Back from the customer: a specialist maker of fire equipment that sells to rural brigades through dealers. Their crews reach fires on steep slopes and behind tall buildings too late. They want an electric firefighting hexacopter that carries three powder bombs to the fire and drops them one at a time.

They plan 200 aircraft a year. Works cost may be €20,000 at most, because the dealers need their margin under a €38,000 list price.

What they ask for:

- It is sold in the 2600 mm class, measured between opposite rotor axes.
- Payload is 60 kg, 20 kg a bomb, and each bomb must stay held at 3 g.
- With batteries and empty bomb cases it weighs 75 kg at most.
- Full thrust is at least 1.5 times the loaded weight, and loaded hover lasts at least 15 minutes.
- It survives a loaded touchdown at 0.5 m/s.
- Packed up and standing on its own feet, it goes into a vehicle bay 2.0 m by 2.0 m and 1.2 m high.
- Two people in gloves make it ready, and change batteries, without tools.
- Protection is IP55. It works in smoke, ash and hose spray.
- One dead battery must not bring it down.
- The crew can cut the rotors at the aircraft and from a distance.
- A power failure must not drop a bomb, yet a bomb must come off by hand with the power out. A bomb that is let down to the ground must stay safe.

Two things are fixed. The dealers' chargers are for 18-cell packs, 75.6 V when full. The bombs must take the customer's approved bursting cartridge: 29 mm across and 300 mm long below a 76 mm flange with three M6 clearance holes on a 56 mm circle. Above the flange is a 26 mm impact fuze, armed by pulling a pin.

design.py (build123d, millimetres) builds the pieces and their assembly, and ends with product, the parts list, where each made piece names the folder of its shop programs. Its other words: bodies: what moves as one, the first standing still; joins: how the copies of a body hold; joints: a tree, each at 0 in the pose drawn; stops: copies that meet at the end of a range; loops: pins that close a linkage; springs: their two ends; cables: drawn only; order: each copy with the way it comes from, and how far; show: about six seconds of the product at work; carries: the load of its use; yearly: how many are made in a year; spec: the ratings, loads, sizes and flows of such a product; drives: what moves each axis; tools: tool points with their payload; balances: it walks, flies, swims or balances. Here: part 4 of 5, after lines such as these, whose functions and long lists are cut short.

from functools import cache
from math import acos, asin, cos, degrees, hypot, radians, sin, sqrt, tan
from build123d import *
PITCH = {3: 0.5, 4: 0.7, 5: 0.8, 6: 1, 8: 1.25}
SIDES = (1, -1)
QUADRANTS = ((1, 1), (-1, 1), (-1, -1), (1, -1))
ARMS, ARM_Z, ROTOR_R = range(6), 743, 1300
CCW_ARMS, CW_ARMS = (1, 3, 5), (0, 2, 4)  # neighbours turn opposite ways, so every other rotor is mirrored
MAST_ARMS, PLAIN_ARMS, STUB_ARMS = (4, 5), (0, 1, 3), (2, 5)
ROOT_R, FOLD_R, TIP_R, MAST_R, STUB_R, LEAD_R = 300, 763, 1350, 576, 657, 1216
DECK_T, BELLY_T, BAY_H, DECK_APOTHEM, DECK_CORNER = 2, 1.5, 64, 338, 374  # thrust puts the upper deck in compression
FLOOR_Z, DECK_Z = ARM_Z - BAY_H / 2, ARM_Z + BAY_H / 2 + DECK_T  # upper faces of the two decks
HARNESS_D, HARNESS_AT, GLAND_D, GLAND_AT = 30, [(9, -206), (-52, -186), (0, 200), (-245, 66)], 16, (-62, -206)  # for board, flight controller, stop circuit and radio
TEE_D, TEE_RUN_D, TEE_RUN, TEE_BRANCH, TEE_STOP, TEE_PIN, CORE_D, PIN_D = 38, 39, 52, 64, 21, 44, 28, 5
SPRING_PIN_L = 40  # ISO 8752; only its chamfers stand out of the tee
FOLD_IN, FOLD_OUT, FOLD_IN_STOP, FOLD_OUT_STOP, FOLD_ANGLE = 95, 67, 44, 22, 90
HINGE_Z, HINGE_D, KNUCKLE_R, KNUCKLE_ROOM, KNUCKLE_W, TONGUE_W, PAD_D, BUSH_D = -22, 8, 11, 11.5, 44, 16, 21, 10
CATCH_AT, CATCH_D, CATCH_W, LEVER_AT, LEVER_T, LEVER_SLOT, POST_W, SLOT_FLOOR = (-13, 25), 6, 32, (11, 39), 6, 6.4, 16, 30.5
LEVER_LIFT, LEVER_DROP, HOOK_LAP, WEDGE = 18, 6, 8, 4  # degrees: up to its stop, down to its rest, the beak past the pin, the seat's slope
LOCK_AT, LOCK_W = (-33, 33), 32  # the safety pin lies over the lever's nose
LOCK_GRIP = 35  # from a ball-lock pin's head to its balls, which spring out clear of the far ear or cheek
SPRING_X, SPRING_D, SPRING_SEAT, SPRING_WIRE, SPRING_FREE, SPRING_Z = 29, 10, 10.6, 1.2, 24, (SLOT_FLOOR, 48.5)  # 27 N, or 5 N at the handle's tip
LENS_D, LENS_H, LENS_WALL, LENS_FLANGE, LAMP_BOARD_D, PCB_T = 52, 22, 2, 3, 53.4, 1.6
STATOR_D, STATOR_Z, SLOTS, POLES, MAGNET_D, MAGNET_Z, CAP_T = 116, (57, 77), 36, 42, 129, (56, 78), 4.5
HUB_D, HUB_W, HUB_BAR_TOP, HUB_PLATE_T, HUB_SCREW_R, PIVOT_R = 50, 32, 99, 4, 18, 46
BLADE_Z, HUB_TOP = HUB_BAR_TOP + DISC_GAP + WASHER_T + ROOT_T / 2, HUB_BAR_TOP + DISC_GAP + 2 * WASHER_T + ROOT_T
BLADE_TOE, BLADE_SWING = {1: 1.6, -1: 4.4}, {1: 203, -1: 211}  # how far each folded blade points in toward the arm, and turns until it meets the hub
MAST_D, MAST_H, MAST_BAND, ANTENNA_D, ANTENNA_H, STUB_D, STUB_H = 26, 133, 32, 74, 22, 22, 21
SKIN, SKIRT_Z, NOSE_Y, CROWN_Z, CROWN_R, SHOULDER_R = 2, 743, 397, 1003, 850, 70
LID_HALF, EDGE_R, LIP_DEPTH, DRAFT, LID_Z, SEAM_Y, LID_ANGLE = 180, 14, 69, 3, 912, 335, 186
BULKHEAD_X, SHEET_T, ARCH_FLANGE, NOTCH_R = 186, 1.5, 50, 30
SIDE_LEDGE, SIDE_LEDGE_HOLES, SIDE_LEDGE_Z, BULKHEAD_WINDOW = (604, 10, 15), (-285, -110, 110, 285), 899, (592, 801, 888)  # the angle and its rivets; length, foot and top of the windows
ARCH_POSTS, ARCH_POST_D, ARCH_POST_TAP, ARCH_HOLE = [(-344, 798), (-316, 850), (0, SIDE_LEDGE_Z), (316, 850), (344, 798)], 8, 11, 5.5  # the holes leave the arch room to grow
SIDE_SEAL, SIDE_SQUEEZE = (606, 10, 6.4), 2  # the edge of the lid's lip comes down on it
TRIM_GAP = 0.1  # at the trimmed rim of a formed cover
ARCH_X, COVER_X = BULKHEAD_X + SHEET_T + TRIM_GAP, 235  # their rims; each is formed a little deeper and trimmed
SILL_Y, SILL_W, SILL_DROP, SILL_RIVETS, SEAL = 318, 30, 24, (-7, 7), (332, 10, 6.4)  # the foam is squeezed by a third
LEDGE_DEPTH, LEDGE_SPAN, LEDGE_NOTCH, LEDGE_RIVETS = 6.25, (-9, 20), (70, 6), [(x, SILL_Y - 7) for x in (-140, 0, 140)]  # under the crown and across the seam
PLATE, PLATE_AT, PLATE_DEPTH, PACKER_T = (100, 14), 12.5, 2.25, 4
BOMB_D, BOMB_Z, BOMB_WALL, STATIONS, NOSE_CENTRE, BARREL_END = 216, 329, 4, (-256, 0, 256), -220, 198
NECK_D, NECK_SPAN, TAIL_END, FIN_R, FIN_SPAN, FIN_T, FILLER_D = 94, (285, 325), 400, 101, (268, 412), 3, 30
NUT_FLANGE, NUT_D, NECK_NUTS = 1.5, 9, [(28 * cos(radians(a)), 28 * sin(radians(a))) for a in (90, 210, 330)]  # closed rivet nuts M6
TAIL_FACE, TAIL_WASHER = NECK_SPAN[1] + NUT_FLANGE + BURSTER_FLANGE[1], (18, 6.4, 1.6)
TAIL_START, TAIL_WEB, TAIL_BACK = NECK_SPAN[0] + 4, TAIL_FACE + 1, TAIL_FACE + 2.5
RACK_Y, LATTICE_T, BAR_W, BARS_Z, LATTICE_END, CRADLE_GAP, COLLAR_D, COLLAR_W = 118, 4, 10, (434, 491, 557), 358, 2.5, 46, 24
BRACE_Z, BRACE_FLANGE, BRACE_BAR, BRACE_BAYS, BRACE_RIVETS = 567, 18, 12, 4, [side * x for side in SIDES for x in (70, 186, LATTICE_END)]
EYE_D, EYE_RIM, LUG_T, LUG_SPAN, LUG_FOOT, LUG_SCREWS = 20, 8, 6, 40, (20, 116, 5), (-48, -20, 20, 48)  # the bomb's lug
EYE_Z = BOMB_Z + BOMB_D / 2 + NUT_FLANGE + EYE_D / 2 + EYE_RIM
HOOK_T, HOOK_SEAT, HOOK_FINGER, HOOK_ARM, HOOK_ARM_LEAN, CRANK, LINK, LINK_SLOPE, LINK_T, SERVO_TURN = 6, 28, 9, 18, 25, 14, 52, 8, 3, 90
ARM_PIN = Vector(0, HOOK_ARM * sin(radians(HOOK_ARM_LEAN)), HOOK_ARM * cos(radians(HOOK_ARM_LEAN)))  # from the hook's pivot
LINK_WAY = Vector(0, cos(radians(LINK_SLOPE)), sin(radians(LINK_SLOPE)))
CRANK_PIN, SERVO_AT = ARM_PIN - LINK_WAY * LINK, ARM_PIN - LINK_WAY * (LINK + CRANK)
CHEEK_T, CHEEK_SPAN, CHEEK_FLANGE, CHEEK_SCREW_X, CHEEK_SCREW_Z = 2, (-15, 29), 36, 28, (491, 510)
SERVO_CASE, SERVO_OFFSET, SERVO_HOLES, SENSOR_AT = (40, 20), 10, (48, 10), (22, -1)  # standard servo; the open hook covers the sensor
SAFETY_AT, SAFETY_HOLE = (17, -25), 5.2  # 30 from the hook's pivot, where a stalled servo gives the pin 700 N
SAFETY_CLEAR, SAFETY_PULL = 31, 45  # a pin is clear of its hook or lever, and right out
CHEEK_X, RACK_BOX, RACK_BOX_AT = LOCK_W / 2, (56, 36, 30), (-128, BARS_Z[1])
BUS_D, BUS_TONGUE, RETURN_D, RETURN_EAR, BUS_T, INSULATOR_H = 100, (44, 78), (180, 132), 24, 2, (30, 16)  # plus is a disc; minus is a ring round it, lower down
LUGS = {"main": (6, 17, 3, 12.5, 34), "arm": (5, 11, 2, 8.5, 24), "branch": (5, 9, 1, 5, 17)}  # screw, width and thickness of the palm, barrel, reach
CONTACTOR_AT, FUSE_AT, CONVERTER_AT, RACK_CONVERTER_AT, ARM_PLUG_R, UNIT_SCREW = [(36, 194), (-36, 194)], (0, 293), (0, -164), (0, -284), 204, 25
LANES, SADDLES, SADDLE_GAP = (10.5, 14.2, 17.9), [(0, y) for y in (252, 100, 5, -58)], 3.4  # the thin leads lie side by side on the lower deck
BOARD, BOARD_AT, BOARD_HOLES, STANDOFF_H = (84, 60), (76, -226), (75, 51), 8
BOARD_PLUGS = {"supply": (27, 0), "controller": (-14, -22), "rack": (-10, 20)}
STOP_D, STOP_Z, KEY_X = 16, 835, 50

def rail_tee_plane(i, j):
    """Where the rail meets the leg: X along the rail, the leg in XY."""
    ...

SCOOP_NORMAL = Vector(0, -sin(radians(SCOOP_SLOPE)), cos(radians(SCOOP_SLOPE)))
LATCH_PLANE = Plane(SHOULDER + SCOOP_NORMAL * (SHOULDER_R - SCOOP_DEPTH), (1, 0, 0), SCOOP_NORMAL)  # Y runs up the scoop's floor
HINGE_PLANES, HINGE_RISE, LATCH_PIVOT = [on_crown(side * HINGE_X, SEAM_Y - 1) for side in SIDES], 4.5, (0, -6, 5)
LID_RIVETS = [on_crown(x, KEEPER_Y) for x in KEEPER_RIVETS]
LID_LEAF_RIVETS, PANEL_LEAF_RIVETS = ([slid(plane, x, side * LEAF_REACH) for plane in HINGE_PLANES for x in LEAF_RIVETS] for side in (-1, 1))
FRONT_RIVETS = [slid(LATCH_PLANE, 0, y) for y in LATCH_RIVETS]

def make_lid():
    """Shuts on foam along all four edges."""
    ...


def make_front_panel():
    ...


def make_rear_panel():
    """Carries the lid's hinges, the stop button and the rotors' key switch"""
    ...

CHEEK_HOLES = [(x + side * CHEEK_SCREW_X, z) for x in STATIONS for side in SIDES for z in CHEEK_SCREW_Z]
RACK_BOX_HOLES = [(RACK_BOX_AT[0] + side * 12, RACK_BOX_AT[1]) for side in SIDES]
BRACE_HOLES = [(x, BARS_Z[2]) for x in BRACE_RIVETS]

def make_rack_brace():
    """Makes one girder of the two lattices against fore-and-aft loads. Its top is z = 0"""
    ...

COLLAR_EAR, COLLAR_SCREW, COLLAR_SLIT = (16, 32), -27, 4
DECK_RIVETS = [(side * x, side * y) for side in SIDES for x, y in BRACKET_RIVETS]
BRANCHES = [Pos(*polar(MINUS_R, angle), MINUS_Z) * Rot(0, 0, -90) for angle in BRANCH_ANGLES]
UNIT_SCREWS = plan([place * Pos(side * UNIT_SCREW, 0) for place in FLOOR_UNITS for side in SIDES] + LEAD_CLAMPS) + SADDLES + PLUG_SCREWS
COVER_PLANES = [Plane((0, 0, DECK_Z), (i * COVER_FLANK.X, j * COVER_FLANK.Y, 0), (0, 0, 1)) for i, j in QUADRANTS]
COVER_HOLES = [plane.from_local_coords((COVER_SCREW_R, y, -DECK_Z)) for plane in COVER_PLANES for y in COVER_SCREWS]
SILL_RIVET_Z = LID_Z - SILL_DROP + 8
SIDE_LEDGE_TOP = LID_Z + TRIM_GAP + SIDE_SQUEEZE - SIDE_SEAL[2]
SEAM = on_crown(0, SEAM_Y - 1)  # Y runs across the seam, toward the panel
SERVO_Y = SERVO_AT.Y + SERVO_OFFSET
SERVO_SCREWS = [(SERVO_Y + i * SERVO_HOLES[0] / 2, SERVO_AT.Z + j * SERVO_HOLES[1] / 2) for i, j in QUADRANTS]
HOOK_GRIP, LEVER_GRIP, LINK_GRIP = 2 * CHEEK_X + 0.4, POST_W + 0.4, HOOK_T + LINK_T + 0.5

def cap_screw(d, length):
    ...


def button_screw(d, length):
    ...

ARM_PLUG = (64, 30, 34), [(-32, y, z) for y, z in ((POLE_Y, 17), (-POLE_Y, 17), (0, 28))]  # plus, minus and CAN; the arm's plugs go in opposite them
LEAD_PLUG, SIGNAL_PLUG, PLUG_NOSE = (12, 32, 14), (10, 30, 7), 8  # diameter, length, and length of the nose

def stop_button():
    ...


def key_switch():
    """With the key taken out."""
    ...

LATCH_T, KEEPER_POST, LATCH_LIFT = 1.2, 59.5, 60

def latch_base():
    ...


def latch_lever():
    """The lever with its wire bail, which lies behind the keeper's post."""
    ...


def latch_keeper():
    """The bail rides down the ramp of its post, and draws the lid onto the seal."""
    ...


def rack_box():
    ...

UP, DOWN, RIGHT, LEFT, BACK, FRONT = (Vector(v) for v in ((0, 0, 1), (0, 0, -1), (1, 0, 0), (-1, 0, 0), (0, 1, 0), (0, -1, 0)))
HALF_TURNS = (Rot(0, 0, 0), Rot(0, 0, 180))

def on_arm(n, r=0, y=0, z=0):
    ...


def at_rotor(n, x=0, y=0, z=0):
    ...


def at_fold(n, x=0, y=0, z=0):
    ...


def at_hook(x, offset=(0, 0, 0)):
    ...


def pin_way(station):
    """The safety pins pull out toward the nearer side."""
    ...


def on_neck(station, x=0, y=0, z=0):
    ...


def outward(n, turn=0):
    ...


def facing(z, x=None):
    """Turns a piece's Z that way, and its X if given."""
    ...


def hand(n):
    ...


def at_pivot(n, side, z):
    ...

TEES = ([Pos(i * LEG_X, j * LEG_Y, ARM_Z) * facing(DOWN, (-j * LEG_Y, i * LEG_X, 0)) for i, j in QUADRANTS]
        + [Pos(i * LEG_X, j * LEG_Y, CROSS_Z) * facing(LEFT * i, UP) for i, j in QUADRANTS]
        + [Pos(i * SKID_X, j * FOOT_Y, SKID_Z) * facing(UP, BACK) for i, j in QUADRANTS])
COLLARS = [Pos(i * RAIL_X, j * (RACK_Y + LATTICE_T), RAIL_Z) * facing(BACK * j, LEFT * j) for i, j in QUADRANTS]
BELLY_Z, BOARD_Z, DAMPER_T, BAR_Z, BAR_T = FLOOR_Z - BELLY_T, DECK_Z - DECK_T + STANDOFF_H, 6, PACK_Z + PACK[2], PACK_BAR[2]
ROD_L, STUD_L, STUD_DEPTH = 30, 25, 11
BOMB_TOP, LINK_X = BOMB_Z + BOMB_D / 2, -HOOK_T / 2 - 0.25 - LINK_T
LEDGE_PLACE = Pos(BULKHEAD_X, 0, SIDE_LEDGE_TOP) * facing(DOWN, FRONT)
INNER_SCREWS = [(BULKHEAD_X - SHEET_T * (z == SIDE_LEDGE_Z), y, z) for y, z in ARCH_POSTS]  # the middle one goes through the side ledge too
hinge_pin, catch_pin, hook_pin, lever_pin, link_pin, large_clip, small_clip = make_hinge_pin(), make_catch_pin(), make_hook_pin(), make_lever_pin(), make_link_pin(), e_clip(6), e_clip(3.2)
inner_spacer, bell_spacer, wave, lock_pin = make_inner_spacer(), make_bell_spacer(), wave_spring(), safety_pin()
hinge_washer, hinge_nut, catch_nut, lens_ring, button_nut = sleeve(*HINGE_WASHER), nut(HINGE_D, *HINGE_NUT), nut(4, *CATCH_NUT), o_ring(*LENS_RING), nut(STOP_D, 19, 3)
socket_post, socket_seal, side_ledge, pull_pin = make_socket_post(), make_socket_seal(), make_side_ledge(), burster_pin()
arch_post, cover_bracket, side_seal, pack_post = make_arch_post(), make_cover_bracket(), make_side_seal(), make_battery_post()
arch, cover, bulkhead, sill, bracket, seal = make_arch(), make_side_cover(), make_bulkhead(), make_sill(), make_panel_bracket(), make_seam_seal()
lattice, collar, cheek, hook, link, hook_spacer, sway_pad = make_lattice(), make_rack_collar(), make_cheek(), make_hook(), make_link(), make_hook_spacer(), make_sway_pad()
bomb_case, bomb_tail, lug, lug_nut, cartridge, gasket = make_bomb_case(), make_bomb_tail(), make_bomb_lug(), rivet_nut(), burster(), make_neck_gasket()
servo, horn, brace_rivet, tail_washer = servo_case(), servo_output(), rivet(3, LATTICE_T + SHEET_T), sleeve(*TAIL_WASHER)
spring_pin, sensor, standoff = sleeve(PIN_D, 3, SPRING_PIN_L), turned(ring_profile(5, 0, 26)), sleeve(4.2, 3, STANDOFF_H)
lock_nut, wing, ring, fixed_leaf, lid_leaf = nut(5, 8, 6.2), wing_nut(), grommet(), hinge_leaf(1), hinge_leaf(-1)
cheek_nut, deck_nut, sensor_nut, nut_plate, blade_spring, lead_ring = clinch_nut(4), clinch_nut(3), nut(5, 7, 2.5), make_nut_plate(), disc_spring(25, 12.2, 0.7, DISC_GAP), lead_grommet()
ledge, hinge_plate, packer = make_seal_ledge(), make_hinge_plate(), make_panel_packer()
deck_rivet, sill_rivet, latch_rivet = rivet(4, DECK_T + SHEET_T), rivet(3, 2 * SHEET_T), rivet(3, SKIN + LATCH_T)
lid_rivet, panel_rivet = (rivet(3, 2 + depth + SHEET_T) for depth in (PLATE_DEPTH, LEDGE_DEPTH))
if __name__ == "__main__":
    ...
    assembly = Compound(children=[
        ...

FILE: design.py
        *[at_pivot(n, side, HUB_TOP + HUB_PLATE_T) * button_screw(8, 25) for n in ARMS for side in SIDES],  # Blade screw

        *[turn * bulkhead for turn in HALF_TURNS],  # Bulkhead
        *[turn * Pos(0, SILL_Y, LID_Z) * sill for turn in HALF_TURNS],  # Sill
        *[turn * ledge for turn in HALF_TURNS],  # Seal ledge
        *[turn * Pos(x, y, LID_Z + SHEET_T) * sill_rivet for turn in HALF_TURNS for x, y in LEDGE_RIVETS],  # Ledge rivet
        *[turn * SEAM.location * Pos(0, 0, -LEDGE_DEPTH) * seal for turn in HALF_TURNS],  # Seam seal
        *[turn * plane.location * Pos(0, PLATE_AT, -LEDGE_DEPTH) * packer for turn in HALF_TURNS for plane in HINGE_PLANES],  # Panel packer
        *[Pos(i * (BULKHEAD_X + SHEET_T), j * SILL_Y + y, SILL_RIVET_Z) * facing(RIGHT * i) * sill_rivet for i in SIDES for j in SIDES for y in SILL_RIVETS],  # Sill rivet
        *[turn * Pos(0, 0, DECK_Z) * bracket for turn in HALF_TURNS],  # Panel bracket
        *[Pos(x, y, DECK_Z + SHEET_T) * deck_rivet for x, y in DECK_RIVETS],  # Bracket rivet
        *[turn * arch for turn in HALF_TURNS],  # Arch
        *[turn * cover for turn in HALF_TURNS],  # Side cover
        *[turn * Pos(BULKHEAD_X + SHEET_T, y, z) * facing(RIGHT) * arch_post for turn in HALF_TURNS for y, z in ARCH_POSTS],  # Arch post
        *[turn * Pos(*at) * facing(LEFT) * button_screw(4, 10) for turn in HALF_TURNS for at in INNER_SCREWS],  # Arch screw
        *[turn * Pos(COVER_X + TRIM_GAP / 2, y, z) * facing(RIGHT) * button_screw(4, 10) for turn in HALF_TURNS for y, z in ARCH_POSTS],  # Arch screw
        *[plane.location * cover_bracket for plane in COVER_PLANES],  # Cover bracket
        *[Pos(at + UP * (DECK_Z + SHEET_T)) * cheek_nut for at in COVER_HOLES],  # Cover nut
        *[Pos(at + UP * (DECK_Z - DECK_T)) * facing(DOWN) * button_screw(4, 8) for at in COVER_HOLES],  # Cover screw
        *[turn * LEDGE_PLACE * side_ledge for turn in HALF_TURNS],  # Side ledge
        *[turn * Pos(BULKHEAD_X + SHEET_T, y, SIDE_LEDGE_Z) * facing(RIGHT) * sill_rivet for turn in HALF_TURNS for y in SIDE_LEDGE_HOLES],  # Side rivet
        *[turn * Pos(BULKHEAD_X - SIDE_SEAL[1] / 2, 0, SIDE_LEDGE_TOP) * Rot(0, 0, 90) * side_seal for turn in HALF_TURNS],  # Side seal
        make_front_panel(),  # Front panel-1
        make_rear_panel(),  # Rear panel-1
        Pos(0, NOSE_Y, STOP_Z) * facing(BACK) * stop_button(),  # Stop button-1
        Pos(KEY_X, NOSE_Y, STOP_Z) * facing(BACK, RIGHT) * key_switch(),  # Key switch-1
        *[Pos(x, NOSE_Y - SKIN, STOP_Z) * facing(FRONT) * button_nut for x in (0, KEY_X)],  # Button nut
        make_lid(),  # Lid-1
        *[plane.location * fixed_leaf for plane in HINGE_PLANES],  # Panel leaf
        *[plane.location * lid_leaf for plane in HINGE_PLANES],  # Lid leaf
        *[plane.location * Rot(0, 0, 180) * Pos(0, PLATE_AT, -PLATE_DEPTH - SHEET_T) * hinge_plate for plane in HINGE_PLANES],  # Hinge plate
        *[plane.offset(2).location * lid_rivet for plane in LID_LEAF_RIVETS],  # Lid rivet
        *[plane.offset(2).location * panel_rivet for plane in PANEL_LEAF_RIVETS],  # Panel rivet
        LATCH_PLANE.location * latch_base(),  # Latch base-1
        LATCH_PLANE.location * latch_lever(),  # Latch lever-1
        LATCH_PLANE.location * latch_keeper(),  # Latch keeper-1
        *[plane.offset(LATCH_T).location * latch_rivet for plane in LID_RIVETS + FRONT_RIVETS],  # Latch rivet

        *[turn * Pos(0, -RACK_Y) * Rot(90, 0, 0) * lattice for turn in HALF_TURNS],  # Lattice
        Pos(0, 0, BRACE_Z) * make_rack_brace(),  # Rack brace-1
        *[Pos(x, j * (RACK_Y + LATTICE_T), z) * facing(BACK * j) * brace_rivet for j in SIDES for x, z in BRACE_HOLES],  # Brace rivet
        *[place * collar for place in COLLARS],  # Rack collar
        *[place * Pos(COLLAR_EAR[0] / 2, COLLAR_SCREW, COLLAR_W / 2) * facing(RIGHT) * cap_screw(4, 16) for place in COLLARS],  # Collar screw
        *[at_hook(x) * turn * cheek for x in STATIONS for turn in HALF_TURNS],  # Cheek
        *[Pos(x, j * (RACK_Y - CHEEK_T), z) * facing(FRONT * j) * cheek_nut for j in SIDES for x, z in CHEEK_HOLES],  # Cheek nut
        *[Pos(x, j * (RACK_Y + LATTICE_T), z) * facing(BACK * j) * button_screw(4, 10) for j in SIDES for x, z in CHEEK_HOLES],  # Cheek screw
        *[turn * Pos(x, RACK_Y, BOMB_Z) * Rot(90, 0, 0) * sway_pad for turn in HALF_TURNS for x in STATIONS],  # Sway pad
        *[at_hook(x) * servo for x in STATIONS],  # Servo case
        *[at_hook(x) * horn for x in STATIONS],  # Servo output
        *[at_hook(x, (CHEEK_X + 2.5, y, z)) * facing(RIGHT) * cap_screw(3, 8) for x in STATIONS for y, z in SERVO_SCREWS],  # Servo screw
        *[at_hook(x, (CHEEK_X - CHEEK_T, SERVO_Y + side * SERVO_HOLES[0] / 2, SERVO_AT.Z)) * facing(LEFT, BACK) * nut_plate for x in STATIONS for side in SIDES],  # Nut plate
        *[at_hook(x, (-HOOK_T / 2, 0, 0)) * Plane.YZ.location * hook for x in STATIONS],  # Hook
        *[at_hook(x, CRANK_PIN + RIGHT * LINK_X) * facing(RIGHT, LINK_WAY) * link for x in STATIONS],  # Link
        *[at_hook(x, at + RIGHT * LINK_X) * facing(RIGHT) * link_pin for x in STATIONS for at in (CRANK_PIN, ARM_PIN)],  # Link pin

        *[at_hook(x, at + RIGHT * (LINK_X + LINK_GRIP + 0.05)) * facing(RIGHT, DOWN) * small_clip for x in STATIONS for at in (CRANK_PIN, ARM_PIN)],  # Link clip
        *[at_hook(x, RIGHT * CHEEK_X) * facing(LEFT) * hook_pin for x in STATIONS],  # Hook pin
        *[at_hook(x, RIGHT * (CHEEK_X - HOOK_GRIP - 0.05)) * facing(LEFT, UP) * large_clip for x in STATIONS],  # Hook clip
        *[at_hook(x, RIGHT * i * (HOOK_T / 2 + 0.1)) * facing(RIGHT * i) * hook_spacer for x in STATIONS for i in SIDES],  # Hook spacer
        *[at_hook(x, (HOOK_T / 2 + 1, *SENSOR_AT)) * facing(RIGHT) * sensor for x in STATIONS],  # Hook sensor
        *[at_hook(x, (CHEEK_X, *SENSOR_AT)) * facing(RIGHT) * sensor_nut for x in STATIONS],  # Sensor nut
        *[at_hook(x, (pin_way(x).X * CHEEK_X, *SAFETY_AT)) * facing(pin_way(x)) * lock_pin for x in STATIONS],  # Hook safety pin
        Pos(RACK_BOX_AT[0], -RACK_Y, RACK_BOX_AT[1]) * rack_box(),  # Rack plug-1
        *[Pos(x, -RACK_Y - LATTICE_T, z) * facing(FRONT) * button_screw(3, 10) for x, z in RACK_BOX_HOLES],  # Rack plug screw
        *[Pos(x, 0, BOMB_Z) * bomb_case for x in STATIONS],  # Bomb case
        *[Pos(x, 0, BOMB_Z) * Rot(-90, 0, 0) * bomb_tail for x in STATIONS],  # Bomb tail
        *[Pos(x, y, BOMB_TOP) * lug_nut for x in STATIONS for y in LUG_SCREWS],  # Rivet nut
        *[Pos(x, 0, BOMB_TOP + NUT_FLANGE) * lug for x in STATIONS],  # Bomb lug
        *[Pos(x, y, BOMB_TOP + NUT_FLANGE + LUG_FOOT[2]) * button_screw(6, 16) for x in STATIONS for y in LUG_SCREWS],  # Lug screw
        *[on_neck(x, *at) * lug_nut for x in STATIONS for at in NECK_NUTS],  # Neck nut
        *[on_neck(x) * gasket for x in STATIONS],  # Neck gasket
        *[on_neck(x, 0, 0, NUT_FLANGE) * cartridge for x in STATIONS],  # Burster
        *[on_neck(x, 0, 0, NUT_FLANGE) * pull_pin for x in STATIONS],  # Burster pin
        *[on_neck(x, *at, TAIL_BACK - NECK_SPAN[1]) * tail_washer for x in STATIONS for at in NECK_NUTS],  # Tail washer
        *[on_neck(x, *at, TAIL_BACK + TAIL_WASHER[2] - NECK_SPAN[1]) * button_screw(6, 16) for x in STATIONS for at in NECK_NUTS],  # Tail screw
    ])


# ---------------------------------------------------------------- pieces

AL_6061, AL_6063, AL_7075, AL_5052, CAST = "aluminium 6061-T6", "aluminium 6063-T6", "aluminium 7075-T6", "aluminium 5052-H32", "aluminium A356"  # the castings are treated to T6
STAINLESS, STAINLESS_303, PIN_STEEL = "stainless steel 304", "stainless steel 303", "alloy steel 42CrMo4"
BLACK, BLACK_PAINT, BLACK_PLASTIC, RED_PLASTIC = "black anodised", "#1d1d1f paint", "#1d1d1f plastic", "#d8100f plastic"

MADE = [  # material, finish, pieces
    (AL_7075, BLACK, "Ring tube, Skid, Cross rail, Side rail, Inner tube, Mast tube, Radio tube, Mast radio tube, Outer tube, Lower deck, Upper deck, Lattice, Hub, Hub plate, Battery bar, Link, Nut plate"),
    (AL_6061, BLACK, "Root socket, Controller case, Motor base, Motor bell"),
    (AL_6061, "aluminium", "Right leg, Left leg, Post, Battery post, Arch post, Socket post"),
    (AL_6063, BLACK, "Side ledge"),
    (AL_5052, BLACK, "Controller floor, Battery tray, Bulkhead, Sill, Seal ledge, Hinge plate, Panel packer, Panel bracket, Cover bracket, Side wall, Cheek, Rack brace"),
    (CAST, BLACK_PAINT, "Corner node, Tee, Rail tee, Rail tee cap, Fold inner, Fold outer, Motor mount, Controller cradle, Rack collar, Bomb lug"),
    (PIN_STEEL, "nickel", "Hinge pin, Catch pin, Hook pin"),
    (STAINLESS_303, "stainless steel", "Lever pin, Link pin, Blade bush, Motor shaft, Shaft cap, Inner spacer, Bell spacer"),
    ("stainless steel 420", "stainless steel", "Hook"),
    ("stainless steel 420", "blackened steel", "Fold lever"),
    (STAINLESS, "stainless steel", "Lever spring, Pressure plate"),
    ("phosphor bronze", "bronze", "Fold bush"),
    ("copper", "#c86a1e paint", "Busbar, Return bar"),
    ("acetal (POM)", BLACK_PLASTIC, "Blade washer, Hook spacer"),
    ("phenolic laminate", "#4a3020 plastic", "Friction plate"),
    ("rubber EPDM", "black rubber", "Neck gasket"),
    ("PA6-GF30", BLACK_PLASTIC, "Antenna mast"),
    ("ASA", BLACK_PLASTIC, "Lead hood, Board cover, Bomb tail"),
    ("PA6", "#b3151a plastic", "Bomb case"),
    ("PC", "clear", "Lamp lens"),
    ("ASA", RED_PLASTIC, "Lid, Front panel, Rear panel, Side cover"),
    ("ASA", "#101012 plastic", "Arch"),
    ("foam", RED_PLASTIC, "Front sleeve"),
    ("foam", BLACK_PLASTIC, "Rear sleeve, Battery pad, Seam seal, Side seal, Wall seal, Socket seal, Fold seal, Board seal, Sway pad"),
    ("FR4", "green", "Release board"),
    ("FR4", "white", "Lamp board"),
]
SHARED_FOLDERS = {"Front sleeve": "skid_sleeve", "Rear sleeve": "skid_sleeve"}
STANDARD = {  # screws without a nylon-insert nut go in with threadlocker; those at the lens have a nylon patch instead
    "ISO7380 M5x45": "Rail screw", "ISO7380 M5x35": "Hub screw", "ISO7380 M5x12": "Post screw", "ISO7380 M5x10": "Belly screw, Deck screw", "ISO7380 M5x8": "Root locator, Insulator screw",
    "ISO7380 M4x6": "Wall screw", "ISO7380 M4x8": "Unit screw, Mount locator, Fold locator, Cover screw", "ISO7380 M4x10": "Lens screw, Cheek screw, Arch screw, Connector screw", "ISO7380 M3x10": "Rack plug screw", "ISO7380 M8x25": "Blade screw",
    "ISO7380 M6x16": "Lug screw, Tail screw", "ISO4762 M3x10": "Board cover screw", "RIVET 3x5.5": "Brace rivet",
    "ISO4762 M3x8": "Board screw, Servo screw", "ISO4762 M4x16": "Collar screw", "ISO4762 M4x20": "Fold screw, Mount screw", "ISO4762 M4x30": "Cradle screw",
    "ISO4762 M6x20": "Motor screw", "ISO10642 M6x16": "Shaft screw", "ISO7040 M5": "Busbar nut", f"ROD M5x{STUD_L}": "Post stud", f"ROD M5x{ROD_L}": "Battery rod",
    "ISO7040 M8": "Hinge nut", "ISO7089 M8": "Hinge washer", "ISO10511 M4": "Catch nut", "ORING 52x1.5": "Lens ring", "CLINCH M5": "Terminal nut", "CLINCH M6": "Main nut",
    "DIN6799 6": "Hook clip", "DIN6799 3.2": "Lever clip, Link clip", "STANDOFF M3x8": "Standoff", "GLAND M16": "Gland",
    "CLINCH M4": "Cheek nut, Cover nut", "CLINCH M3": "Board cover nut", "RIVET 4x3.5": "Bracket rivet", "RIVET 3x3": "Sill rivet, Ledge rivet, Side rivet", "RIVET 3x5.75": "Lid rivet", "RIVET 3x9.75": "Panel rivet",
    "RIVET 3x3.2": "Latch rivet", "BEARING 6003": "Bearing inner, Bearing outer",
}


def bought(name, finish, grams, *threads, **words):
    return {"bought": name, "finish": finish, "grams": grams, **({"threads": list(threads)} if threads else {}), **words}


def thread(d, start, end, male=False, pitch=None):
    return {"male": male, "d": d, "pitch": pitch or PITCH[d], "from": start, "to": end}


FOOT_THREADS = [thread(4, (side * UNIT_SCREW, 0, 0), (side * UNIT_SCREW, 0, 8)) for side in SIDES]
MOTOR, SERVO, HINGE, LATCH = "frameless outrunner motor 116 x 20, 36N42P, 50 rpm/V, 80 V 120 A", "servo 12 V 5.5 N m, standard size, metal horn, IP67", "stainless torque hinge 40 mm, 1.5 N m", "stainless sprung draw latch 70 mm"
SAFETY_PIN = f"ball-lock pin {PIN_D} x {LOCK_GRIP}, hardened stainless, with lanyard"
BURSTER = "dispersing cartridge for powder extinguishing bombs, flanged, with impact fuze, armed by its pull pin"
SWITCH_THREAD, FOOT_THREAD = thread(STOP_D, (0, 0, 0), (0, 0, -12), male=True, pitch=1), thread(4, (0, 0, 0), (0, 0, 8))
RIVET_NUT = bought("closed rivet nut M6", "zinc steel", 4, thread(6, (0, 0, NUT_FLANGE), (0, 0, -13)), set=True)
pieces = {name: {"folder": SHARED_FOLDERS.get(name, name.lower().replace(" ", "_")), "material": material, "finish": finish} for material, finish, names in MADE for name in names.split(", ")}
pieces |= {name: {"bought": size} for size, names in STANDARD.items() for name in names.split(", ")}
pieces |= {
    "CCW blade": bought("folding propeller blade for a 50 inch rotor, carbon fibre and epoxy, counter-clockwise, 12 mm pivot", BLACK_PLASTIC, 185),
    "CW blade": bought("folding propeller blade for a 50 inch rotor, carbon fibre and epoxy, clockwise, 12 mm pivot", BLACK_PLASTIC, 185),
    "Friction spring": bought("pack of three nested disc springs 20 x 8.2 x 1, free height 3.55", "stainless steel", 6.2),
    "Wave spring": bought("wave spring washer for a 35 mm bearing bore, free height 3, 150 N at 1.5", "stainless steel", 1.5),
    "Fold safety pin": bought(SAFETY_PIN, "blackened steel", 11),
    "Hook safety pin": bought(SAFETY_PIN, "blackened steel", 11),
    "Spring pin": bought(f"spring pin ISO 8752 {PIN_D} x {SPRING_PIN_L}", "blackened steel", 3.7),
    "Blade spring": bought("disc spring DIN 2093 C 25, 25 x 12.2 x 0.7, free height 1.6", "stainless steel", 2),
    "Stator": bought(MOTOR, "copper", 780),
    "Magnet ring": bought(MOTOR, "steel", 300),
    "Power stage": bought("sensorless brushless controller 100 V 150 A, CAN, 12 V lamp socket, potted with its leads, IP67", BLACK_PLASTIC, 220),
    "Battery": bought("lithium pack 18S 66.6 V (75.6 V charged) 46 Ah, 10 C, with protection board and thermistor, in a hard case that holds its sizes within 0.5, IP65", "#55585c plastic", 13300),
    "Battery connector": bought("anti-spark flanged socket with screw terminals, and its keyed plug, 2 poles, 100 V 400 A, IP67", "#e0a020 plastic", 140),
    "Contactor": bought("sealed DC contactor 100 V 400 A with precharge and screw terminals, coil 12 V 2 W with suppressor", BLACK_PLASTIC, 330, *FOOT_THREADS),
    "Fuse module": bought("power module 100 V with screw terminals, a 400 A fuse, a current sensor and a 3 A branch fuse for each pack, and a 7.5 A branch fuse, potted", BLACK_PLASTIC, 260, *FOOT_THREADS),
    "Converter": bought("twin DC converter 100 V to 2 x 12 V 5 A, works from 40 V, independent halves with an input each, potted", "aluminium", 190, *FOOT_THREADS),
    "Rack converter": bought("DC converter 100 V to 12 V 20 A, works from 40 V, with enable input and current limit, potted", "aluminium", 210, *FOOT_THREADS),
    "Arm connector": bought("socket block with 150 A fuse, two keyed power sockets 100 V 150 A and an M8 signal socket, IP67", "#e0a020 plastic", 75, *FOOT_THREADS,
                            thread(PLUG_NOSE, (ARM_PLUG[0][0] / 2, *ARM_PLUG[1][2][1:]), (ARM_PLUG[0][0] / 2 - SIGNAL_PLUG[2] - 1, *ARM_PLUG[1][2][1:]), pitch=1)),
    "Lead plug": bought("single-pole latching bullet plug for 10 mm2, keyed by pole, 100 V 150 A, 12 mm across, IP67", "#e0a020 plastic", 11),
    "Signal plug": bought("M8 plug, 4 poles, IP67", BLACK_PLASTIC, 7, thread(PLUG_NOSE, (0, 0, 0), (0, 0, -SIGNAL_PLUG[2]), male=True, pitch=1)),
    "Main lug": bought("crimped tube lug 35 mm2 M6, tinned copper", "steel", 17),
    "Arm lug": bought("crimped tube lug 10 mm2 M5, tinned copper", "steel", 5),
    "Branch lug": bought("crimped ring terminal 1.5 mm2 M5, tinned copper", "steel", 1),
    "Main screw": bought("socket screw M6 with captive conical washer, 11 under the washer", "zinc steel", 6.5, thread(6, (0, 0, 0), (0, 0, -11), male=True)),
    "Terminal screw": bought("socket screw M5 with captive conical washer, 8 under the washer", "zinc steel", 3.6, thread(5, (0, 0, 0), (0, 0, -8), male=True)),
    "Lead clamp": bought("nylon stand-off cleat for an 11 mm cable, M4 foot", BLACK_PLASTIC, 4, FOOT_THREAD),
    "Saddle": bought("nylon wire saddle for six thin leads, M4 foot", BLACK_PLASTIC, 2, FOOT_THREAD),
    "Stop receiver": bought("remote stop receiver 12 V 0.5 W on its own radio link, paired with two hand transmitters, with two normally closed 2 A relays, IP67", BLACK_PLASTIC, 30),
    "Flight controller": bought("flight controller 12 V 5 W with two supply inputs, three inertial units and barometer, IP65", BLACK_PLASTIC, 90),
    "Damper": bought("self-adhesive damping pad 68 x 44 x 6", "black rubber", 5, material="foam"),
    "Data hub": bought("CAN hub module 12 V 1 W, 12 ports, IP65", BLACK_PLASTIC, 45),
    "Radio": bought("radio link 12 V 8 W with fan, IP55", BLACK_PLASTIC, 110),
    "Satellite antenna": bought("satellite receiver and compass 12 V 1 W, CAN, IP67, 74 mm", "#eceef4 plastic", 65),
    "Radio antenna": bought("stub antenna 2.4 GHz", BLACK_PLASTIC, 12),
    **{name: bought(f"busbar insulator M5 x {height}, male and female", "#a02018 plastic", grams, thread(5, (0, 0, 0), (0, 0, 7)), thread(5, (0, 0, height), (0, 0, height + 9), male=True))
       for name, height, grams in zip(("Tall insulator", "Insulator"), INSULATOR_H, (14, 9))},
    "Grommet": bought("membrane grommet for a 30 mm hole, IP67", "black rubber", 3, material="rubber"),
    "Lead grommet": bought("slit membrane grommet for a 24 mm hole, IP65", "black rubber", 1, material="rubber"),
    "Root plug": bought("slit membrane grommet for a 51 mm bore, IP65", "black rubber", 10, material="rubber"),
    "Mast grommet": bought("slit membrane grommet for a 10 mm hole, IP65", "black rubber", 0.4, material="rubber"),
    "Wing nut": bought("wing nut M5 with nylon insert", "stainless steel", 4, thread(5, (0, 0, 0), (0, 0, 6.5))),
    "Gland nut": bought("gland lock nut M16 x 1.5", BLACK_PLASTIC, 1, thread(GLAND_D, (0, 0, 0), (0, 0, 4), pitch=1.5)),
    "Stop button": bought("latching stop switch 16 mm, three normally closed poles, 24 V 3 A, IP65", RED_PLASTIC, 16, SWITCH_THREAD),
    "Key switch": bought("key switch 16 mm, two poles, 24 V 3 A, key comes out in both positions, IP65", "stainless steel", 22, SWITCH_THREAD),
    "Button nut": bought("switch nut M16 x 1", "steel", 2, thread(STOP_D, (0, 0, 0), (0, 0, 3), pitch=1)),
    "Panel leaf": bought(HINGE, "stainless steel", 18),
    "Lid leaf": bought(HINGE, "stainless steel", 13),
    "Latch base": bought(LATCH, "chrome", 8),
    "Latch lever": bought(LATCH, "chrome", 14),
    "Latch keeper": bought("keeper for a draw latch", "chrome", 6),
    "Servo case": bought(SERVO, BLACK_PLASTIC, 68),
    "Servo output": bought(SERVO, "aluminium", 6),
    "Hook sensor": bought("inductive proximity sensor M5 x 0.5, 12 V, IP67", "stainless steel", 3, thread(5, (0, 0, 0), (0, 0, 22), male=True, pitch=0.5)),
    "Sensor nut": bought("sensor lock nut M5 x 0.5", "stainless steel", 0.5, thread(5, (0, 0, 0), (0, 0, 2.5), pitch=0.5)),
    "Rack plug": bought("sealed junction box with 14-pole plug, 8 A a pole, IP67", BLACK_PLASTIC, 55, *[thread(3, (side * 12, 0, 0), (side * 12, 8, 0)) for side in SIDES]),
    "Burster": bought(BURSTER, BLACK_PLASTIC, 190),
    "Burster pin": bought(BURSTER, "stainless steel", 1),
    "Tail washer": bought("large washer ISO 7093 M6", "stainless steel", 2.8),
    "Rivet nut": RIVET_NUT,
    "Neck nut": RIVET_NUT,
}


# ---------------------------------------------------------------- bodies, joins and joints


def one(name, k=0):
    return f"{name}-{k + 1}"


def some(name, *indexes):
    return [one(name, k) for k in indexes]


def share(name, k, each):
    """The copies that belong to arm or station k."""
    return some(name, *range(k * each, (k + 1) * each))


def each_of(names, k):
    return [one(name, k) for name in names.split(", ")]


def inner_tube_of(n):
    return ("Inner tube-1", "Inner tube-2", "Radio tube-1", "Inner tube-3", "Mast tube-1", "Mast radio tube-1")[n]


def blades_of(n):
    return share("CCW blade" if n in CCW_ARMS else "CW blade", n // 2, 2)


def point(place):
    return place.position


LEGS = ["Right leg-1", "Left leg-1", "Right leg-2", "Left leg-2"]  # by quadrant
LEG_RING_TUBES, SIDE_OF = (0, 2, 3, 5), (0, 1, 1, 0)
RELEASES = range(len(STATIONS))

bodies = {"frame": ["Lower deck-1"], "lid": ["Lid-1", "Latch keeper-1", *share("Lid leaf", 0, 2), *share("Hinge plate", 0, 2), *share("Lid rivet", 0, 4), *share("Latch rivet", 0, 2)], "latch": ["Latch lever-1"]}
joins = [["Data hub-1", "Upper deck-1", "glue"], ["Damper-1", "Upper deck-1", "glue"], ["Flight controller-1", "Damper-1", "glue"], ["Radio-1", "Upper deck-1", "glue"],
         ["Stop receiver-1", "Upper deck-1", "glue"], ["Board seal-1", "Upper deck-1", "glue"]]
joins += [[name, "Upper deck-1", "press"] for name in share("Standoff", 0, 4) + share("Board cover nut", 0, 4)]
BAR_NUTS = {"Busbar-1": some("Main nut", 0, 1) + some("Terminal nut", *ARMS), "Return bar-1": some("Main nut", 2, 3) + some("Terminal nut", *range(len(ARMS), 2 * len(ARMS) + len(BRANCHES)))}
joins += [[name, busbar, "press"] for busbar, names in BAR_NUTS.items() for name in names]
for k, panel in enumerate(("Rear panel-1", "Front panel-1")):
    joins += [[one("Side seal", k), one("Side ledge", k), "glue"], [panel, one("Panel bracket", k), "glue"], [one("Seam seal", k), one("Seal ledge", k), "glue"],
              [one("Battery pad", k), "Battery tray-1", "glue"], [one("Front sleeve", k), one("Skid", k), "glue"], [one("Rear sleeve", k), one("Skid", k), "glue"],
              [one("Antenna mast", k), inner_tube_of(MAST_ARMS[k]), "glue"], [one("Satellite antenna", k), one("Antenna mast", k), "glue"], [one("Radio antenna", k), inner_tube_of(STUB_ARMS[k]), "glue"]]
    joins += [[packer_name, other, "glue"] for packer_name in share("Panel packer", k, 2) for other in (panel, one("Seal ledge", k))] + [[one("Hinge plate", k), "Lid-1", "glue"]]
    joins += [[pad, one("Lattice", 1 - k), "glue"] for pad in share("Sway pad", k, 3)]
for q, leg_name in enumerate(LEGS):
    joins += [[one("Tee", q), one("Ring tube", LEG_RING_TUBES[q]), "glue"], [one("Tee", 4 + q), leg_name, "glue"], [one("Tee", 8 + q), one("Skid", SIDE_OF[q]), "glue"],
              [one("Rack collar", q), one("Side rail", SIDE_OF[q]), "clamp"], [one("Rail tee", q), one("Side rail", SIDE_OF[q]), "clamp"],
              [one("Cover bracket", q), one("Side cover", SIDE_OF[q]), "glue"], *[[name, one("Cover bracket", q), "press"] for name in share("Cover nut", q, 2)]]
joins += [[one("Spring pin", k), one("Tee", k), "press"] for k in range(len(TEES))]

joints = [
    {"name": "latch", "type": "hinge", "on": "frame", "moves": "latch", "at": LATCH_PLANE.from_local_coords(LATCH_PIVOT), "axis": RIGHT, "range": [0, LATCH_LIFT], "holds_by": ["Latch lever-1", "Latch base-1"]},
    # The hinges hold 3 N m; the lid's weight asks 2.3 at most, and under 1 when it stands open at 100 degrees on a slope of 10
    {"name": "lid", "type": "hinge", "on": "frame", "moves": "lid", "at": HINGE_PLANES[0].offset(HINGE_RISE).origin, "axis": LEFT, "range": [0, LID_ANGLE], "after": {"latch": LATCH_LIFT}, "holds_by": ["Lid leaf-1", "Panel leaf-1"]},
]
stops = [{"joint": "lid", "at": 0, "between": ["Lid-1", "Sill-2"]}]
drives, springs, loops = [], [], []

for n in ARMS:
    arm, rotor, fold, catch, lock = (f"{name} {n + 1}" for name in ("arm", "rotor", "fold", "lever", "fold pin"))
    bodies[arm] = (each_of("Fold outer, Fold bush, Lever pin, Lever clip, Lever spring, Outer tube, Lead grommet, Controller case, Power stage, Controller floor, Controller cradle, Lead hood, "
                           "Motor mount, Lamp board, Lamp lens, Lens ring, Lens screw, Motor base, Stator, Wave spring", n) + share("Fold seal", n, 2)
                   + share("Fold screw", n, 4)[2:] + share("Fold locator", n, 4)[2:] + share("Cradle screw", n, 4) + share("Mount screw", n, 2) + share("Mount locator", n, 4) + share("Motor screw", n, 4) + share("Bearing outer", n, 2))
    bodies[catch], bodies[lock] = [one("Fold lever", n)], [one("Fold safety pin", n)]
    bodies[rotor] = (each_of("Motor bell, Magnet ring, Motor shaft, Shaft cap, Shaft screw, Inner spacer, Bell spacer, Hub, Hub plate", n)
                     + share("Bearing inner", n, 2) + share("Hub screw", n, 4) + share("Blade bush", n, 2) + share("Blade spring", n, 2) + share("Blade washer", n, 4) + share("Blade screw", n, 2))
    joins += [[one("Corner node", n), one("Ring tube", n), "glue"], [one("Corner node", n), one("Ring tube", (n - 1) % 6), "glue"], [one("Corner node", n), inner_tube_of(n), "glue"],
              [one("Root socket", n), inner_tube_of(n), "glue"], [one("Fold inner", n), inner_tube_of(n), "glue"], [one("Bearing outer", 2 * n + 1), one("Motor base", n), "glue"]]
    joins += [[one(a, n), one(b, n), how] for a, b, how in (
        ("Fold outer", "Outer tube", "glue"), ("Motor mount", "Outer tube", "clamp"), ("Controller cradle", "Outer tube", "clamp"), ("Fold bush", "Fold outer", "press"), ("Wall seal", "Side wall", "glue"),
        ("Power stage", "Controller case", "glue"), ("Controller floor", "Controller case", "glue"), ("Lead hood", "Controller case", "glue"),
        ("Stator", "Motor base", "glue"), ("Magnet ring", "Motor bell", "glue"), ("Motor shaft", "Motor bell", "press"))]
    joins += [[name, one("Fold outer", n), "glue"] for name in share("Fold seal", n, 2)] + [[name, one("Arm connector", n), "press"] for name in share("Lead plug", n, 2)]
    joins += [[one("Root plug", n), inner_tube_of(n), "press"]]
    joints += [
        {"name": fold, "type": "hinge", "on": "frame", "moves": arm, "at": point(at_fold(n, 0, 0, HINGE_Z)), "axis": outward(n, 90), "range": [0, FOLD_ANGLE], "after": {lock: SAFETY_CLEAR, catch: LEVER_LIFT},
         "holds_by": each_of("Fold lever, Catch pin", n)},
        {"name": catch, "type": "hinge", "on": arm, "moves": catch, "at": point(at_fold(n, LEVER_AT[0], 0, LEVER_AT[1])), "axis": outward(n, 90), "range": [0, LEVER_LIFT], "after": {lock: SAFETY_CLEAR}},
        {"name": lock, "type": "slide", "on": "frame", "moves": lock, "at": point(at_fold(n, LOCK_AT[0], 0, LOCK_AT[1])), "axis": outward(n, 90), "range": [0, SAFETY_PULL], "comes_out": True},
        {"name": rotor, "type": "hinge", "on": arm, "moves": rotor, "at": point(at_rotor(n, 0, 0, STATOR_Z[0])), "axis": UP * hand(n)},
    ]
    for k, side in enumerate(SIDES):
        blade = f"blade {n + 1}{'ab'[k]}"
        bodies[blade] = [blades_of(n)[k]]
        joints.append({"name": blade, "type": "hinge", "on": rotor, "moves": blade, "at": point(at_pivot(n, side, BLADE_Z)), "axis": DOWN * side * hand(n), "range": [0, BLADE_SWING[side]],
                       "holds_by": [share("Blade washer", n, 4)[k], blades_of(n)[k]]})
    stops += [{"joint": fold, "at": angle, "between": each_of("Fold outer, Fold inner", n)} for angle in (0, FOLD_ANGLE)]
    stops += [{"joint": catch, "at": 0, "between": each_of("Fold lever, Catch pin", n)}, {"joint": catch, "at": LEVER_LIFT, "between": each_of("Fold lever, Fold outer", n)}]
    springs.append({"copy": one("Lever spring", n), "from": [arm, point(at_fold(n, SPRING_X, 0, SPRING_Z[0]))], "to": [catch, point(at_fold(n, SPRING_X, 0, SPRING_Z[1]))]})
    # The blades take 13.3 N m for the 225 N of a loaded hover at 1900 rpm, and 23 N m for 390 N at 2500
    drives.append({"joint": rotor, "by": each_of("Stator, Magnet ring", n), "rated": 14, "peak": 23, "speed": 2600 * 6})  # 0.19 N m an ampere, 120 A

for k, x in enumerate(STATIONS):
    crank, rod_body, hook_body, bomb, lock = (f"{name} {k + 1}" for name in ("release", "link", "hook", "bomb", "hook pin"))
    bodies[crank] = [one("Servo output", k), one("Link pin", 2 * k), one("Link clip", 2 * k)]
    bodies[rod_body] = [one("Link", k)]
    bodies[hook_body] = [one("Hook", k), one("Link pin", 2 * k + 1), one("Link clip", 2 * k + 1)]
    bodies[lock] = [one("Hook safety pin", k)]
    bodies[bomb] = each_of("Bomb case, Bomb tail, Bomb lug, Burster, Burster pin, Neck gasket", k) + share("Rivet nut", k, 4) + share("Lug screw", k, 4) + share("Neck nut", k, 3) + share("Tail washer", k, 3) + share("Tail screw", k, 3)
    joins += [[name, one("Bomb case", k), "crimp"] for name in share("Rivet nut", k, 4) + share("Neck nut", k, 3)]
    joints += [
        {"name": crank, "type": "hinge", "on": "frame", "moves": crank, "at": point(at_hook(x, SERVO_AT)), "axis": RIGHT, "range": [0, SERVO_TURN], "after": {lock: SAFETY_CLEAR}},
        {"name": lock, "type": "slide", "on": "frame", "moves": lock, "at": point(at_hook(x, (0, *SAFETY_AT))), "axis": pin_way(x), "range": [0, SAFETY_PULL], "comes_out": True},
        {"name": rod_body, "type": "hinge", "on": crank, "moves": rod_body, "at": point(at_hook(x, CRANK_PIN)), "axis": RIGHT},
        {"name": hook_body, "type": "hinge", "on": "frame", "moves": hook_body, "at": point(at_hook(x)), "axis": RIGHT},
        {"name": bomb, "type": "slide", "on": "frame", "moves": bomb, "at": [x, 0, EYE_Z], "axis": DOWN, "range": [0, 200], "after": {lock: SAFETY_CLEAR, crank: SERVO_TURN}, "comes_out": True, "holds_by": "load"},
    ]
    loops.append({"between": [rod_body, hook_body], "at": point(at_hook(x, ARM_PIN)), "axis": RIGHT})
    drives.append({"joint": crank, "by": each_of("Servo case, Servo output", k), "rated": 1.8, "peak": 5.5, "speed": 400})


# ---------------------------------------------------------------- order of assembly


def put(names, way=None, travel=40, **words):
    return {"put": [names] if isinstance(names, str) else names, **({"from": way, "travel": travel} if way else {}), **words}


def every(name, count):
    return share(name, 0, count)


def built(name, steps, way, travel):
    """A group that is put together aside, and then goes in."""
    return [{"group": name, "steps": steps}, put("@" + name, way, travel)]


def half_ring(n):
    """The node on arm n, its two ring tubes with their tees, and the nodes at their far ends."""
    steps = [put(one("Corner node", n))]
    for tube_k, far, way in ((n, (n + 1) % 6, outward(n, 120)), ((n - 1) % 6, (n - 1) % 6, outward(n, -120))):
        steps += [put(one("Ring tube", tube_k), way), put(one("Tee", LEG_RING_TUBES.index(tube_k)), way, 240), put(one("Corner node", far), way)]
    return steps


def pinned(k):
    return put(one("Spring pin", k), Plane(TEES[k]).y_dir, 45)


def gear_side(k):
    quadrants = [q for q in range(4) if SIDE_OF[q] == k]
    steps = [put(one("Skid", k))]
    for q in quadrants:
        way = BACK * QUADRANTS[q][1]
        steps += [put(one("Tee", 8 + q), way, 290), put(one("Rear sleeve" if QUADRANTS[q][1] > 0 else "Front sleeve", k), way, 230), put(LEGS[q], UP, 50), pinned(8 + q), put(one("Tee", 4 + q), UP, 110)]
    return steps


def bulkhead_steps(k):
    way = RIGHT * SIDES[k]
    return [put(one("Bulkhead", k)), put(one("Side ledge", k), -way, 10), put(share("Side rivet", k, len(SIDE_LEDGE_HOLES)), way, 10),
            put(share("Arch post", k, len(ARCH_POSTS)), way, 10), put(share("Arch screw", k, len(ARCH_POSTS)), -way, 15), put(one("Side seal", k), UP, 10)]


def canopy_side(k):
    """The arch is screwed to its posts; the cover, with its brackets, comes down on the deck."""
    way, steps = RIGHT * SIDES[k], [put(one("Side cover", k))]
    for q in range(4):
        if SIDE_OF[q] == k:
            steps += built(f"bracket {q + 1}", [put(one("Cover bracket", q)), put(share("Cover nut", q, 2), UP, 10)], DOWN, 50)
    return [put(one("Arch", k), way, 60), put(share("Arch screw", 2 + k, len(ARCH_POSTS)), way, 15), *built(f"cover {k + 1}", steps, UP, 220)]


def cheek_nuts(c):
    """Rear and front nuts of a cheek."""
    return share("Cheek nut", c, 2), share("Cheek nut", c + 2 * len(STATIONS), 2)


def release(k):
    """Built and tried on the bench: the servo's cheek, the works, and the other cheek."""
    cheeks = []
    for c in (2 * k, 2 * k + 1):
        rear, front = cheek_nuts(c)
        cheeks.append([put(one("Cheek", c)), put(rear, FRONT, 10), put(front, BACK, 10)])
    linkage = [put(one("Hook", k)), put(one("Link", k), LEFT), put(share("Link pin", k, 2), LEFT), put(one("Link clip", 2 * k + 1), UP, 10)]
    return [*cheeks[0], put(each_of("Servo case, Servo output", k), RIGHT), put(share("Nut plate", k, 2), LEFT, 10), put(share("Servo screw", k, 4), RIGHT, 12),
            put(each_of("Hook sensor, Hook pin", k), RIGHT), put(one("Sensor nut", k), RIGHT, 20), put(one("Hook spacer", 2 * k), LEFT), *built(f"hook {k + 1}", linkage, LEFT, 40),
            put(one("Link clip", 2 * k), UP, 10), put(one("Hook spacer", 2 * k + 1), LEFT, 20), *built(f"cheek {k + 1}", cheeks[1], LEFT, 10), put(one("Hook clip", k), DOWN, 15)]


def loaded(k):
    """A bomb is filled through its neck and shut. With the rotors keyed off, it is lifted into the V while servo or finger holds the hook open; the hook is pinned, and the lanyard clipped on."""
    steps = [put(one("Bomb case", k)), put(share("Rivet nut", k, 4), UP, 20), put(share("Neck nut", k, 3), BACK, 20), put(one("Bomb lug", k), UP, 10), put(share("Lug screw", k, 4), UP, 20),
             put(one("Neck gasket", k), BACK, 10), put(each_of("Burster, Burster pin", k), BACK, 310), put(one("Bomb tail", k), BACK, 100), put(share("Tail washer", k, 3), BACK, 80), put(share("Tail screw", k, 3), BACK, 80)]
    return [{"group": f"bomb {k + 1}", "steps": steps}, put(f"@bomb {k + 1}", DOWN, 150), put(one("Hook safety pin", k), pin_way(STATIONS[k]), SAFETY_PULL)]


def motor(n):
    lower, upper = ([one("Bearing outer", 2 * n + k), one("Bearing inner", 2 * n + k)] for k in (0, 1))
    rotor_steps = [put(one("Motor bell", n)), put(one("Motor shaft", n), UP, 50), put(one("Magnet ring", n), DOWN), put(one("Bell spacer", n), DOWN, 45)]
    return [put(one("Motor base", n)), put(upper, DOWN), put(one("Inner spacer", n), DOWN), put(lower, DOWN), put(one("Stator", n), UP),
            *built(f"bell {n + 1}", rotor_steps, UP, 50), put(one("Shaft cap", n), DOWN, 10), put(one("Shaft screw", n), DOWN, 20)]


def outer_arm(n):
    """The controller's leads go in by their plugs, one after the other: through the lead hole, the split seal and both ports, to the bay."""
    out, side = outward(n), outward(n, 90)
    fold_screw_names, locators, washers = share("Fold screw", n, 4), share("Mount locator", n, 4), share("Blade washer", n, 4)
    controller = [put(one("Controller case", n)), put(one("Power stage", n), DOWN), put(one("Controller floor", n), DOWN)]
    pins, tongue = share("Fold locator", n, 4), [put(one("Fold outer", n)), put(one("Fold bush", n), side, 35)]
    tongue += [put(one("Friction plate", 2 * n + k), side * way, 25) for k, way in enumerate(SIDES)] + [put(name, -out, 20) for name in share("Fold seal", n, 2)]
    return [put(one("Fold inner", n), out, 80), put(fold_screw_names[:2] + pins[:1], side, 25), put(pins[1], -side, 15), *built(f"tongue {n + 1}", tongue, out, 30),
            put(one("Pressure plate", n), DOWN, 25), put(one("Hinge pin", n), side, 65), put(one("Hinge washer", n), -side, 25), *[put(name, -side, 25) for name in share("Friction spring", n, 2)],
            put(one("Hinge nut", n), -side, 15), put(one("Lever spring", n), UP, 25), put(one("Fold lever", n), UP, 40), put(each_of("Lever pin, Catch pin", n), side, 50), put(one("Catch nut", n), -side, 15),
            put(one("Lever clip", n), UP, 12), put(one("Outer tube", n), out, 50), put(fold_screw_names[2:] + pins[2:3], side, 25), put(pins[3], -side, 15),
            put(one("Fold safety pin", n), side, SAFETY_PULL),
            put(one("Motor mount", n), out, 125), put(locators[:2] + share("Mount screw", n, 2), side, 25), put(locators[2:], -side, 15),
            put(one("Lamp board", n), out, 10), *built(f"lens {n + 1}", [put(one("Lamp lens", n)), put(one("Lens ring", n), -out, 5)], out, 10), put(one("Lens screw", n), out, 15),
            *built(f"controller {n + 1}", controller, UP, 20), put(one("Controller cradle", n), DOWN, 60), put(share("Cradle screw", n, 4), DOWN, 45), put(one("Lead grommet", n), UP, 12), put(one("Lead hood", n), UP, 55),
            put(one("Wave spring", n), UP, 10), *built(f"motor {n + 1}", motor(n), UP, 30), put(share("Motor screw", n, 4), DOWN, 25),
            put(one("Hub", n), UP, 10), put(share("Blade bush", n, 2), UP, 15), put(share("Blade spring", n, 2), UP, 15), put(washers[:2], UP, 15), put(blades_of(n), UP, 20), put(washers[2:], UP, 10),
            put(one("Hub plate", n), UP, 10), put(share("Hub screw", n, 4) + share("Blade screw", n, 2), UP)]


def plugged(n):
    """Through the open wall beside the arm: its three plugs, then the root plug round their leads."""
    side = -1 if n in (1, 4) else 1
    aside, away = outward(n, 90 * side) * 72, outward(n, 30 * side)
    return [put(share("Lead plug", n, 2) + [one("Signal plug", n)], path=[outward(n) * 18, aside, away * 110]), put(one("Root plug", n), path=[outward(n) * -14, aside, away * 84])]


def walled(n):
    """The front and rear walls come from below, the others from above."""
    steps = [put(one("Side wall", n)), put(one("Wall seal", n), -outward(n, 30), 10)]
    return [{"group": f"wall {n + 1}", "steps": steps}, put(f"@wall {n + 1}", path=[outward(n, 30) * 32, (DOWN if n % 3 == 1 else UP) * 70])]


def wired(busbar, insulators):
    steps = [put(busbar), put(BAR_NUTS[busbar], DOWN, 10)]
    return [*built(busbar.lower(), steps, UP, 60), put(some("Busbar nut", *insulators), UP, 60)]


# Ring, tees and arm tubes go together dry. The screwed decks and the pinned gear set their places; only then is the adhesive injected at the ports of sockets, nodes and tees, and cured on a flat table.
# The bay is wired from above before the upper deck shuts it, and its walls go on after the arms are plugged in.
order = [*half_ring(3), put(some("Ring tube", 1, 4), RIGHT), *built("right half ring", half_ring(0), RIGHT, 40)]
for n in ARMS:
    order += [put(inner_tube_of(n), outward(n), 220), put(one("Root socket", n), -outward(n), 75), put(one("Root locator", n), outward(n, 90), 12)]
for k in (0, 1):
    order += [put(one("Antenna mast", k), outward(MAST_ARMS[k]), 190)]

order += [
    put(every("Mast grommet", 2), UP, MAST_H), put(every("Satellite antenna", 2), UP), put(every("Radio antenna", 2), DOWN, 15),
    put("Lower deck-1", DOWN), put(every("Post", 12), UP, 70), put(every("Belly screw", 36), DOWN, 15),
    put(every("Tall insulator", 2) + every("Insulator", 4) + every("Contactor", 2) + ["Fuse module-1", "Converter-1", "Rack converter-1"] + every("Arm connector", 6)
        + every("Lead clamp", 2) + every("Saddle", len(SADDLES)) + every("Socket post", 4), UP, 70),
    put(every("Insulator screw", 6) + every("Unit screw", len(UNIT_SCREWS)) + ["Gland-1"], DOWN, 15), put("Gland nut-1", UP, 15),
    *wired("Return bar-1", range(2, 6)), *wired("Busbar-1", range(2)), put(every("Battery connector", 2), UP, 60), put(every("Connector screw", 4), UP), put(every("Socket seal", 2), UP),
    put(every("Main lug", 4) + every("Arm lug", 12) + every("Branch lug", 3), UP, 60), put(every("Main screw", 4) + every("Terminal screw", 15), UP, 60),
    *built("upper deck", [put("Upper deck-1"), put(every("Standoff", 4) + every("Board cover nut", 4) + ["Data hub-1"], DOWN, 15),
                          put(every("Grommet", len(HARNESS_AT)), UP, 10), put(every("Panel bracket", 2), UP, 10), put(every("Bracket rivet", 4), UP, 10)], UP, 40),
    put(every("Deck screw", 26), UP, 15), put(["Damper-1", "Radio-1", "Stop receiver-1", "Release board-1", "Board seal-1", "Battery tray-1"], UP),
    *[step for k in (0, 1) for step in built(f"bulkhead {k + 1}", bulkhead_steps(k), UP, 40)],
    put(every("Board screw", 4) + every("Post screw", 8) + every("Post stud", 2) + ["Flight controller-1"], UP, 20),
    put(every("Battery post", 2) + every("Battery pad", 2), UP), put(every("Battery rod", 2), UP, 20), put("Board cover-1", UP, 70), put(every("Board cover screw", 4), UP, 70),
    put(every("Sill", 2), UP, 60), put(share("Sill rivet", 0, 4), RIGHT, 10), put(share("Sill rivet", 1, 4), LEFT, 10),
    put(every("Seal ledge", 2), UP), put(every("Ledge rivet", 6), UP, 10), put(every("Seam seal", 2) + every("Panel packer", 4), UP, 20),
    *built("gear", [*gear_side(0), put(every("Cross rail", 2), LEFT, 50), *built("left gear", gear_side(1), LEFT, 50), *[pinned(4 + q) for q in range(4)]], DOWN, 50), *[pinned(q) for q in range(4)],
]
rack = [put("Lattice-1"), put(share("Sway pad", 1, 3) + ["Rack plug-1"], BACK, 20), put(every("Rack plug screw", 2), FRONT, 15)]
for c in range(2 * len(STATIONS)):
    joins += [[name, one("Cheek", c), "press"] for names in cheek_nuts(c) for name in names]
for k in RELEASES:
    rack += built(f"release {k + 1}", release(k), BACK, 30)
rack += [put(share("Cheek screw", 1, 12), FRONT, 12), *built("rear lattice", [put("Lattice-2"), put(share("Sway pad", 0, 3), FRONT, 10)], BACK, 20), put(share("Cheek screw", 0, 12), BACK, 12),
         put("Rack brace-1", UP, 20), put(share("Brace rivet", 0, len(BRACE_HOLES)), BACK, 12), put(share("Brace rivet", 1, len(BRACE_HOLES)), FRONT, 12),
         put(every("Side rail", 2), BACK, 350), put(some("Rack collar", 0, 1), BACK, 105), put(some("Rack collar", 2, 3), FRONT, 105), put(some("Collar screw", 0, 1), LEFT, 20), put(some("Collar screw", 2, 3), RIGHT, 20)]
order += built("rack", rack, DOWN, 120)
for q, (i, j) in enumerate(QUADRANTS):
    way = rail_tee_plane(i, j).z_dir
    order += [put(one("Rail tee", q), -way, 25), put(one("Rail tee cap", q), way, 25), put(share("Rail screw", q, 2), way, 48)]
for n in ARMS:
    order += outer_arm(n) + plugged(n)
order += [
    *[step for n in ARMS for step in walled(n)],
    *[put(share("Wall screw", n, 2)[k], path=[outward(n, 90 * side) * 60, DOWN * 50]) for n in ARMS for k, side in enumerate(SIDES)],
    put(every("Battery", 2), UP, 230), put(every("Battery bar", 2), UP, 30), put(every("Wing nut", 2), UP, 25),
    *canopy_side(0), *canopy_side(1), put(every("Cover screw", len(COVER_HOLES)), DOWN, 80),
    put("Front panel-1", UP, 200),
    *built("rear panel", [put("Rear panel-1"), put(["Stop button-1", "Key switch-1"], BACK), put(every("Button nut", 2), FRONT)], UP, 200),
    *built("lid", [put("Lid-1"), put(every("Hinge plate", 2), DOWN, 10), put("Latch keeper-1", LID_RIVETS[0].z_dir, 10), put(share("Latch rivet", 0, 2), LID_RIVETS[0].z_dir, 10)], UP, 100),
    put(["Lid leaf-1", "Panel leaf-1"], UP, 15), put(["Lid leaf-2", "Panel leaf-2"], UP, 15), put(every("Lid rivet", 4) + every("Panel rivet", 4), HINGE_PLANES[0].z_dir, 10),
    put(["Latch base-1", "Latch lever-1"], SCOOP_NORMAL, 25), put(share("Latch rivet", 1, 2), -SCOOP_NORMAL, 10),
]
for k in RELEASES:
    order += loaded(k)


# ---------------------------------------------------------------- cables

RED_WIRE, BLACK_WIRE = "#c01818 plastic", "black rubber"  # the 12 V and signal cables are black, and have several cores


def cable(d, finish, corners, beyond=(), body="frame", radius=None):
    """A run through its corners, rounded to 3.5 diameters; those beyond lie on the body."""
    points = [Vector(corner) for corner in (*corners, *beyond)]
    ways = [(b - a).normalized() for a, b in zip(points, points[1:])]
    run = [(0, points[0], ways[0])]
    for k, (before, after) in enumerate(zip(ways, ways[1:]), 1):
        back = (radius or 3.5 * d) * tan(radians(before.get_angle(after)) / 2)
        run += [(k, points[k] - before * back, before), (k, points[k] + after * back, after)] if back > 1 else [(k, points[k], (before + after).normalized())]
    run.append((len(ways), points[-1], ways[-1]))
    kept = [stop for stop, last in zip(run, [None, *run]) if not last or (stop[1] - last[1]).length > 1]
    return {"d": d, "finish": finish, "through": [["frame" if k < len(corners) else body, at, way] for k, at, way in kept]}


def along(n, *corners):
    return [point(on_arm(n, *corner)) for corner in corners]


def sockets(at, z, boxed):
    return [Vector(*at, z) + port for port in boxed[1]]


def slack(y, z):
    """Waves in the inner tube: 56 of slack, of which the fold takes 40."""
    return [(ROOT_R + 56, y, z), *[(ROOT_R + 92 + 50 * k, y + reach, z) for k, reach in enumerate((21, -24, 24, -24, 24, -21))]]


def bay(x, y, height=SADDLE_GAP / 2):
    """A place in the bay; without a height, on its floor."""
    return Vector(x, y, FLOOR_Z + height)


def barrel(place, kind, beyond=-1):
    """The end of a lug's barrel, or a place so far beyond it."""
    *_, d, reach = LUGS[kind]
    return point(place * Pos(reach + beyond, 0, d / 2))


def over(plug, height, *rest):
    """From a plug of the release board up to that height, and across to above the next corner."""
    start = Vector(*BOARD_AT, BOARD_Z + PCB_T) + BOARD_PLUGS[plug]
    return [start, (start.X, start.Y, height), (*rest[0][:2], height), *rest]
